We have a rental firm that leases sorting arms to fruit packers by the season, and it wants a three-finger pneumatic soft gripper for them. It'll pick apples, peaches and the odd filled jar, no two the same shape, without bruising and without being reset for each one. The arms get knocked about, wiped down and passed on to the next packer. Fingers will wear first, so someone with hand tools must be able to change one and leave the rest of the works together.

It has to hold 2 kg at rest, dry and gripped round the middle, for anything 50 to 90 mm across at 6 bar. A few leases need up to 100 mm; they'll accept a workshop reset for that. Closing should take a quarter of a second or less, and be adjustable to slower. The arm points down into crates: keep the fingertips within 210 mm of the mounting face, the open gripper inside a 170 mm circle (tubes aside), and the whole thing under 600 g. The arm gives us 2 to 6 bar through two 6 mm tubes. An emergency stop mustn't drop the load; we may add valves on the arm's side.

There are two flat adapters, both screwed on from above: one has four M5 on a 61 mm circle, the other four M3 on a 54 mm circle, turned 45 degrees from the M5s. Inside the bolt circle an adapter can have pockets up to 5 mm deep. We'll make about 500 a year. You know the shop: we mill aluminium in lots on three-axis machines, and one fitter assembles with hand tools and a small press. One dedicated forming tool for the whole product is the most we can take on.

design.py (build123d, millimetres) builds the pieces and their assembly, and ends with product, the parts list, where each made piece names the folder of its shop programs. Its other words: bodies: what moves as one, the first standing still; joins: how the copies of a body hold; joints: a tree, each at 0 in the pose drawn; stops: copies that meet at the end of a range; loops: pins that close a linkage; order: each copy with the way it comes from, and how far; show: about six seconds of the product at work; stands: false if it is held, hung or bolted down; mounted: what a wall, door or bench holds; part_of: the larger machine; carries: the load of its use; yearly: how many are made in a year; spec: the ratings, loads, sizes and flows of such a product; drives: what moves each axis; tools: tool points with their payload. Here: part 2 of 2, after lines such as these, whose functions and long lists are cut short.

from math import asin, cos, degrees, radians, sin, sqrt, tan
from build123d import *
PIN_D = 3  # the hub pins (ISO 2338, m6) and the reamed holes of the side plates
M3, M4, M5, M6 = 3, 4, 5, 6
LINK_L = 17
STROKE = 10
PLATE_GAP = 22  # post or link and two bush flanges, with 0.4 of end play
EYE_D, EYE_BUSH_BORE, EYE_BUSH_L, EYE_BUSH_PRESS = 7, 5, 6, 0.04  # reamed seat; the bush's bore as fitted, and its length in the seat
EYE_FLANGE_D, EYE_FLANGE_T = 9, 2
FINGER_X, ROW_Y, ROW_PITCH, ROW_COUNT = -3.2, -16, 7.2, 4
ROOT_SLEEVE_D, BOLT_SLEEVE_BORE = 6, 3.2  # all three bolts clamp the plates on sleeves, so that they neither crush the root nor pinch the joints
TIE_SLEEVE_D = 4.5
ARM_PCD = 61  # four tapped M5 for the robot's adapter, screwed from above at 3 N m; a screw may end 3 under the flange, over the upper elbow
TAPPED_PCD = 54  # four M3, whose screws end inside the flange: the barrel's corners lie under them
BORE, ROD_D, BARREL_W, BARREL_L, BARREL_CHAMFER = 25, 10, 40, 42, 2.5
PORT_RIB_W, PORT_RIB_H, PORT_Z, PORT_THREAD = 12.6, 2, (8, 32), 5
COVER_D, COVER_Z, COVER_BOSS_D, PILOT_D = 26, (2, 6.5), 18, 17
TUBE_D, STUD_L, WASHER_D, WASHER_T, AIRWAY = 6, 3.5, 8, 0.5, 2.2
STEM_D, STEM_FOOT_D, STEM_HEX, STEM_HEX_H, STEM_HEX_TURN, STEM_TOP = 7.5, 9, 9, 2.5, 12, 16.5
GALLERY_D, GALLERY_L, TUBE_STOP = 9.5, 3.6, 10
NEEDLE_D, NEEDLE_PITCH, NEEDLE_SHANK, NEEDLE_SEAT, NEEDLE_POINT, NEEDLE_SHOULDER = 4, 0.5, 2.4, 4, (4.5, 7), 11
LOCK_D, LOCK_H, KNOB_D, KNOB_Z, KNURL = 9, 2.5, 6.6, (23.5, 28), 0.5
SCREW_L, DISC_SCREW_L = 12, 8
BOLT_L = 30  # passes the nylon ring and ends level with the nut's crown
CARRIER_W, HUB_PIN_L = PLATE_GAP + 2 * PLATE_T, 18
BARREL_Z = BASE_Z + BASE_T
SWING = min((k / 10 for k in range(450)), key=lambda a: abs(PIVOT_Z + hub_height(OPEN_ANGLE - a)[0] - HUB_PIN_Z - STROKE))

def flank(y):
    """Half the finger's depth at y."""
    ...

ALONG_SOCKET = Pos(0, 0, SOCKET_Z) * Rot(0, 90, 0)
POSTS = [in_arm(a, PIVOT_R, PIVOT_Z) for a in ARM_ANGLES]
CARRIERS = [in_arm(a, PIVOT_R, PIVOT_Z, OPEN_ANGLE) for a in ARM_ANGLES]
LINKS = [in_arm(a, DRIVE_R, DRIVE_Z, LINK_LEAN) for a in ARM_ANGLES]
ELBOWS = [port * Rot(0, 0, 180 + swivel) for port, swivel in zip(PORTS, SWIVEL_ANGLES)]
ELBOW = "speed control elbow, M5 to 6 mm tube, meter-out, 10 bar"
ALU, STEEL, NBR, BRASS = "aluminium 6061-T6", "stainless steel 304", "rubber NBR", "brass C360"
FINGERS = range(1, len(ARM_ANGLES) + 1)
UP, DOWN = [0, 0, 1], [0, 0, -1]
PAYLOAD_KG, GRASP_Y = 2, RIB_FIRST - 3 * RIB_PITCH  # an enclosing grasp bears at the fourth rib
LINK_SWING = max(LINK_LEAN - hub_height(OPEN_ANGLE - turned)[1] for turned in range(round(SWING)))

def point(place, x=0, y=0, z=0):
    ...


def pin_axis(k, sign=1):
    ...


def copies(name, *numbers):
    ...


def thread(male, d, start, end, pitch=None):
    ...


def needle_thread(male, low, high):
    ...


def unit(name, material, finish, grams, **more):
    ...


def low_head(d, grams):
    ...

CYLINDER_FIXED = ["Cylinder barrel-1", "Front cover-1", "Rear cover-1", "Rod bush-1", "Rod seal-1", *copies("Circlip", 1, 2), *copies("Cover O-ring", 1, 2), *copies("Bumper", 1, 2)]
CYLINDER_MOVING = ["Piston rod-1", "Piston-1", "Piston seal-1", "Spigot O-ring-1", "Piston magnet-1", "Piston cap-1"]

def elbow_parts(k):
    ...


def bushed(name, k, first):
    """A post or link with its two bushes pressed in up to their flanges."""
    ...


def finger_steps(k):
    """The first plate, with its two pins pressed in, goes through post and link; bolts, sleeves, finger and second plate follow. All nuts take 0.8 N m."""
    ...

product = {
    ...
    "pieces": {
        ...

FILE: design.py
        "Elbow body": unit(ELBOW, "PBT-GF30", "black plastic", 3),
        "Elbow stem": unit(ELBOW, BRASS, "nickel", 5, threads=[thread(True, M5, (0, 0, 0), (0, 0, -STUD_L)), needle_thread(False, NEEDLE_SHOULDER, STEM_TOP)]),
        "Needle": unit(ELBOW, BRASS, "nickel", 2.5, threads=[needle_thread(True, NEEDLE_SHOULDER, KNOB_Z[0])]),
        "Needle nut": unit(ELBOW, BRASS, "nickel", 1, threads=[needle_thread(False, STEM_TOP, STEM_TOP + LOCK_H)]),
        "Sealing washer": unit(ELBOW, "PA6", "black plastic", 0.02),
        "Stem O-ring": unit(ELBOW, NBR, "black rubber", 0.02),
        "Needle O-ring": unit(ELBOW, NBR, "black rubber", 0.01),
        "Guide ring": unit(ELBOW, "zinc", "nickel", 2.7),
        "Grab ring": unit(ELBOW, "stainless spring steel 301", "stainless steel", 0.07),
        "Release collar": unit(ELBOW, "acetal (POM)", "black plastic", 0.7),
        "Tube seal": unit(ELBOW, NBR, "black rubber", 0.1),
        "Cylinder screw": low_head(M6, 4.7),
        "Post screw": low_head(M4, 1.9),
        "Rod screw": low_head(M5, 3.2),
        "Disc screw": {"bought": f"ISO7045 M3x{DISC_SCREW_L}", "finish": "stainless steel"},
        "Hub pin": {"bought": f"ISO2338 {PIN_D}x{HUB_PIN_L}", "finish": "stainless steel"},
        "Eye bush": unit(f"flanged acetal bush {EYE_BUSH_BORE} x {EYE_D} x {EYE_BUSH_L + EYE_FLANGE_T}, flange {EYE_FLANGE_D} x {EYE_FLANGE_T}, dry running", "acetal (POM)", "light grey plastic", 0.28),
        "Root sleeve": unit(f"aluminium spacer sleeve for M3, {ROOT_SLEEVE_D} x {BOLT_SLEEVE_BORE} x {PLATE_GAP}", ALU, "aluminium", 1.2),
        "Tie sleeve": unit(f"stainless spacer sleeve for M3, {TIE_SLEEVE_D} x {BOLT_SLEEVE_BORE} x {PLATE_GAP}", STEEL, "stainless steel", 1.37),
        "Finger bolt": unit(f"M3x{BOLT_L} truss head socket screw", STEEL, "stainless steel", 2, threads=[thread(True, M3, (0, 0, 0), (0, 0, -BOLT_L))]),
        "Lock nut": {"bought": "ISO10511 M3", "finish": "stainless steel"},
    },
    # Each elbow's swivel and needle are set by hand and then stay, by the O-rings' drag and the lock nut; here they are part of the frame
    # The fingers also bend round what they hold; here each moves with its carrier as one body
    "bodies": {
        "frame": ["Flange-1", "Base plate-1", *CYLINDER_FIXED],
        "hub": [*CYLINDER_MOVING, "Hub-1", "Hub disc-1", "Rod screw-1", *copies("Disc screw", 1, 2, 3, 4)],
        **{f"link {k}": [f"Link-{k}", f"Hub pin-{k}", *copies("Eye bush", 2 * k + 5, 2 * k + 6)] for k in FINGERS},
        **{f"finger {k}": [f"Finger-{k}", *copies("Side plate", 2 * k - 1, 2 * k), *copies("Carrier pin", 2 * k - 1, 2 * k), *copies("Root sleeve", 2 * k - 1, 2 * k), f"Tie sleeve-{k}",
                           *copies("Finger bolt", 3 * k - 2, 3 * k - 1, 3 * k), *copies("Lock nut", 3 * k - 2, 3 * k - 1, 3 * k)] for k in FINGERS},
    },
    # The screws of rod, disc, posts and cylinder go in with medium threadlocker, which no join names
    "joins": [[part, seat, "press"] for k in FINGERS for parts, seat in (
        (copies("Eye bush", 2 * k - 1, 2 * k), f"Post-{k}"), ([*copies("Eye bush", 2 * k + 5, 2 * k + 6), f"Hub pin-{k}"], f"Link-{k}"),
        (copies("Carrier pin", 2 * k - 1, 2 * k), f"Side plate-{2 * k - 1}")) for part in parts]
    + [[f"Guide ring-{k}", f"Elbow body-{k}", "press"] for k in (1, 2)]  # as sold it is barbed; the barbs aren't drawn
    + [["Bumper-1", "Front cover-1", "press"], ["Bumper-2", "Rear cover-1", "press"]]  # rubber rings stretched over a spigot
    + [["Rod bush-1", "Front cover-1", "press"]],  # its interference isn't drawn
    "joints": [
        {"name": "grip", "type": "slide", "on": "frame", "moves": "hub", "at": [0, 0, BARREL_Z], "axis": UP, "range": [0, STROKE]},
        *[{"name": f"finger {k}", "type": "hinge", "on": "frame", "moves": f"finger {k}", "at": point(POSTS[k - 1]), "axis": pin_axis(k, -1), "range": [0, SWING]} for k in FINGERS],
        *[{"name": f"link {k}", "type": "hinge", "on": "hub", "moves": f"link {k}", "at": point(LINKS[k - 1], 0, LINK_L), "axis": pin_axis(k, -1), "range": [0, LINK_SWING]} for k in FINGERS],
    ],
    "loops": [{"between": [f"link {k}", f"finger {k}"], "at": point(LINKS[k - 1]), "axis": pin_axis(k)} for k in FINGERS],
    "stops": [{"joint": "grip", "at": 0, "between": ["Piston-1", "Bumper-1"]}, {"joint": "grip", "at": STROKE, "between": ["Piston cap-1", "Bumper-2"]}],
    "drives": [{"joint": "grip", "by": ["Cylinder barrel-1", "Piston rod-1"], "rated": 206, "peak": 247, "speed": 50}],
    "tools": [{"on": "Finger-1", "at": point(CARRIERS[0], FINGER_X - flank(GRASP_Y), GRASP_Y), "payload_kg": PAYLOAD_KG}],
    "carries": [{"on": copies("Finger", *FINGERS), "newtons": round(PAYLOAD_KG * 9.81)}],
    "order": [
        {"put": CYLINDER_FIXED + CYLINDER_MOVING},
        {"put": ["Base plate-1"], "from": DOWN, "travel": 35},
        {"put": copies("Cylinder screw", 3, 4), "from": DOWN, "travel": 20},
        *[bushed("Link", k, 2 * k + 5) for k in FINGERS],
        {"group": "hub", "steps": [
            {"put": ["Hub-1"]},
            {"put": ["Hub disc-1"], "from": DOWN, "travel": 10},
            {"put": copies("Disc screw", 1, 2, 3, 4), "from": DOWN, "travel": 12},
            *[step for k in FINGERS for step in (
                {"put": [f"@link {k}"], "from": DOWN, "travel": 20},
                {"put": [f"Hub pin-{k}"], "from": pin_axis(k), "travel": 22})]]},
        # The hub's socket holds the rod by its flats while the rod screw is tightened or undone
        {"put": ["@hub"], "from": DOWN, "travel": 20},
        {"put": ["Rod screw-1"], "from": DOWN, "travel": 20},
        *[step for k in FINGERS for step in (
            bushed("Post", k, 2 * k - 1),
            {"put": [f"@post {k}"], "from": DOWN, "travel": 15},
            {"put": copies("Post screw", 2 * k - 1, 2 * k), "from": UP, "travel": 16})],
        *[step for k in FINGERS for step in finger_steps(k)],
        {"put": ["Flange-1"], "from": UP, "travel": 15},
        {"put": copies("Cylinder screw", 1, 2), "from": UP, "travel": 16},
        *[{"put": elbow_parts(k), "from": [0, -1, 0], "travel": 20} for k in (1, 2)],
    ],
    "show": [{"move": {"grip": STROKE}, "seconds": 1.2}, {"move": {"grip": 0}, "seconds": 1}, {"move": {"grip": 0.6 * STROKE}, "seconds": 1},
             {"move": {"grip": STROKE}, "seconds": 1.4}, {"move": {"grip": 0}, "seconds": 1.4}],
    "stands": False,
    "mounted": ["Flange-1"],
    "part_of": "robot arm",
    "spec": {
        "grams": 500,
        "size": [None, None, 190],
        "mates": [["Flange-1", f"PCD {ARM_PCD}"], ["Flange-1", f"PCD {TAPPED_PCD}"]],
        "work": [{"drive": "grip", "by": "fluid", "out": "finger 1", "travel": 30, "newtons": 1100, "rated": 206}],
        "loads": [{"in": "Cylinder barrel-1", "bar": 6}, {"joint": "grip", "newtons": 247}],
        "flows": [{"of": "air", "bar": 6, "in": point(at * ALONG_SOCKET, z=TUBE_STOP + 1), "out": [0, (COVER_BOSS_D + BORE) / 4, BARREL_Z + z], "bore": 1} for at, z in zip(ELBOWS, PORT_Z)],
    },
}
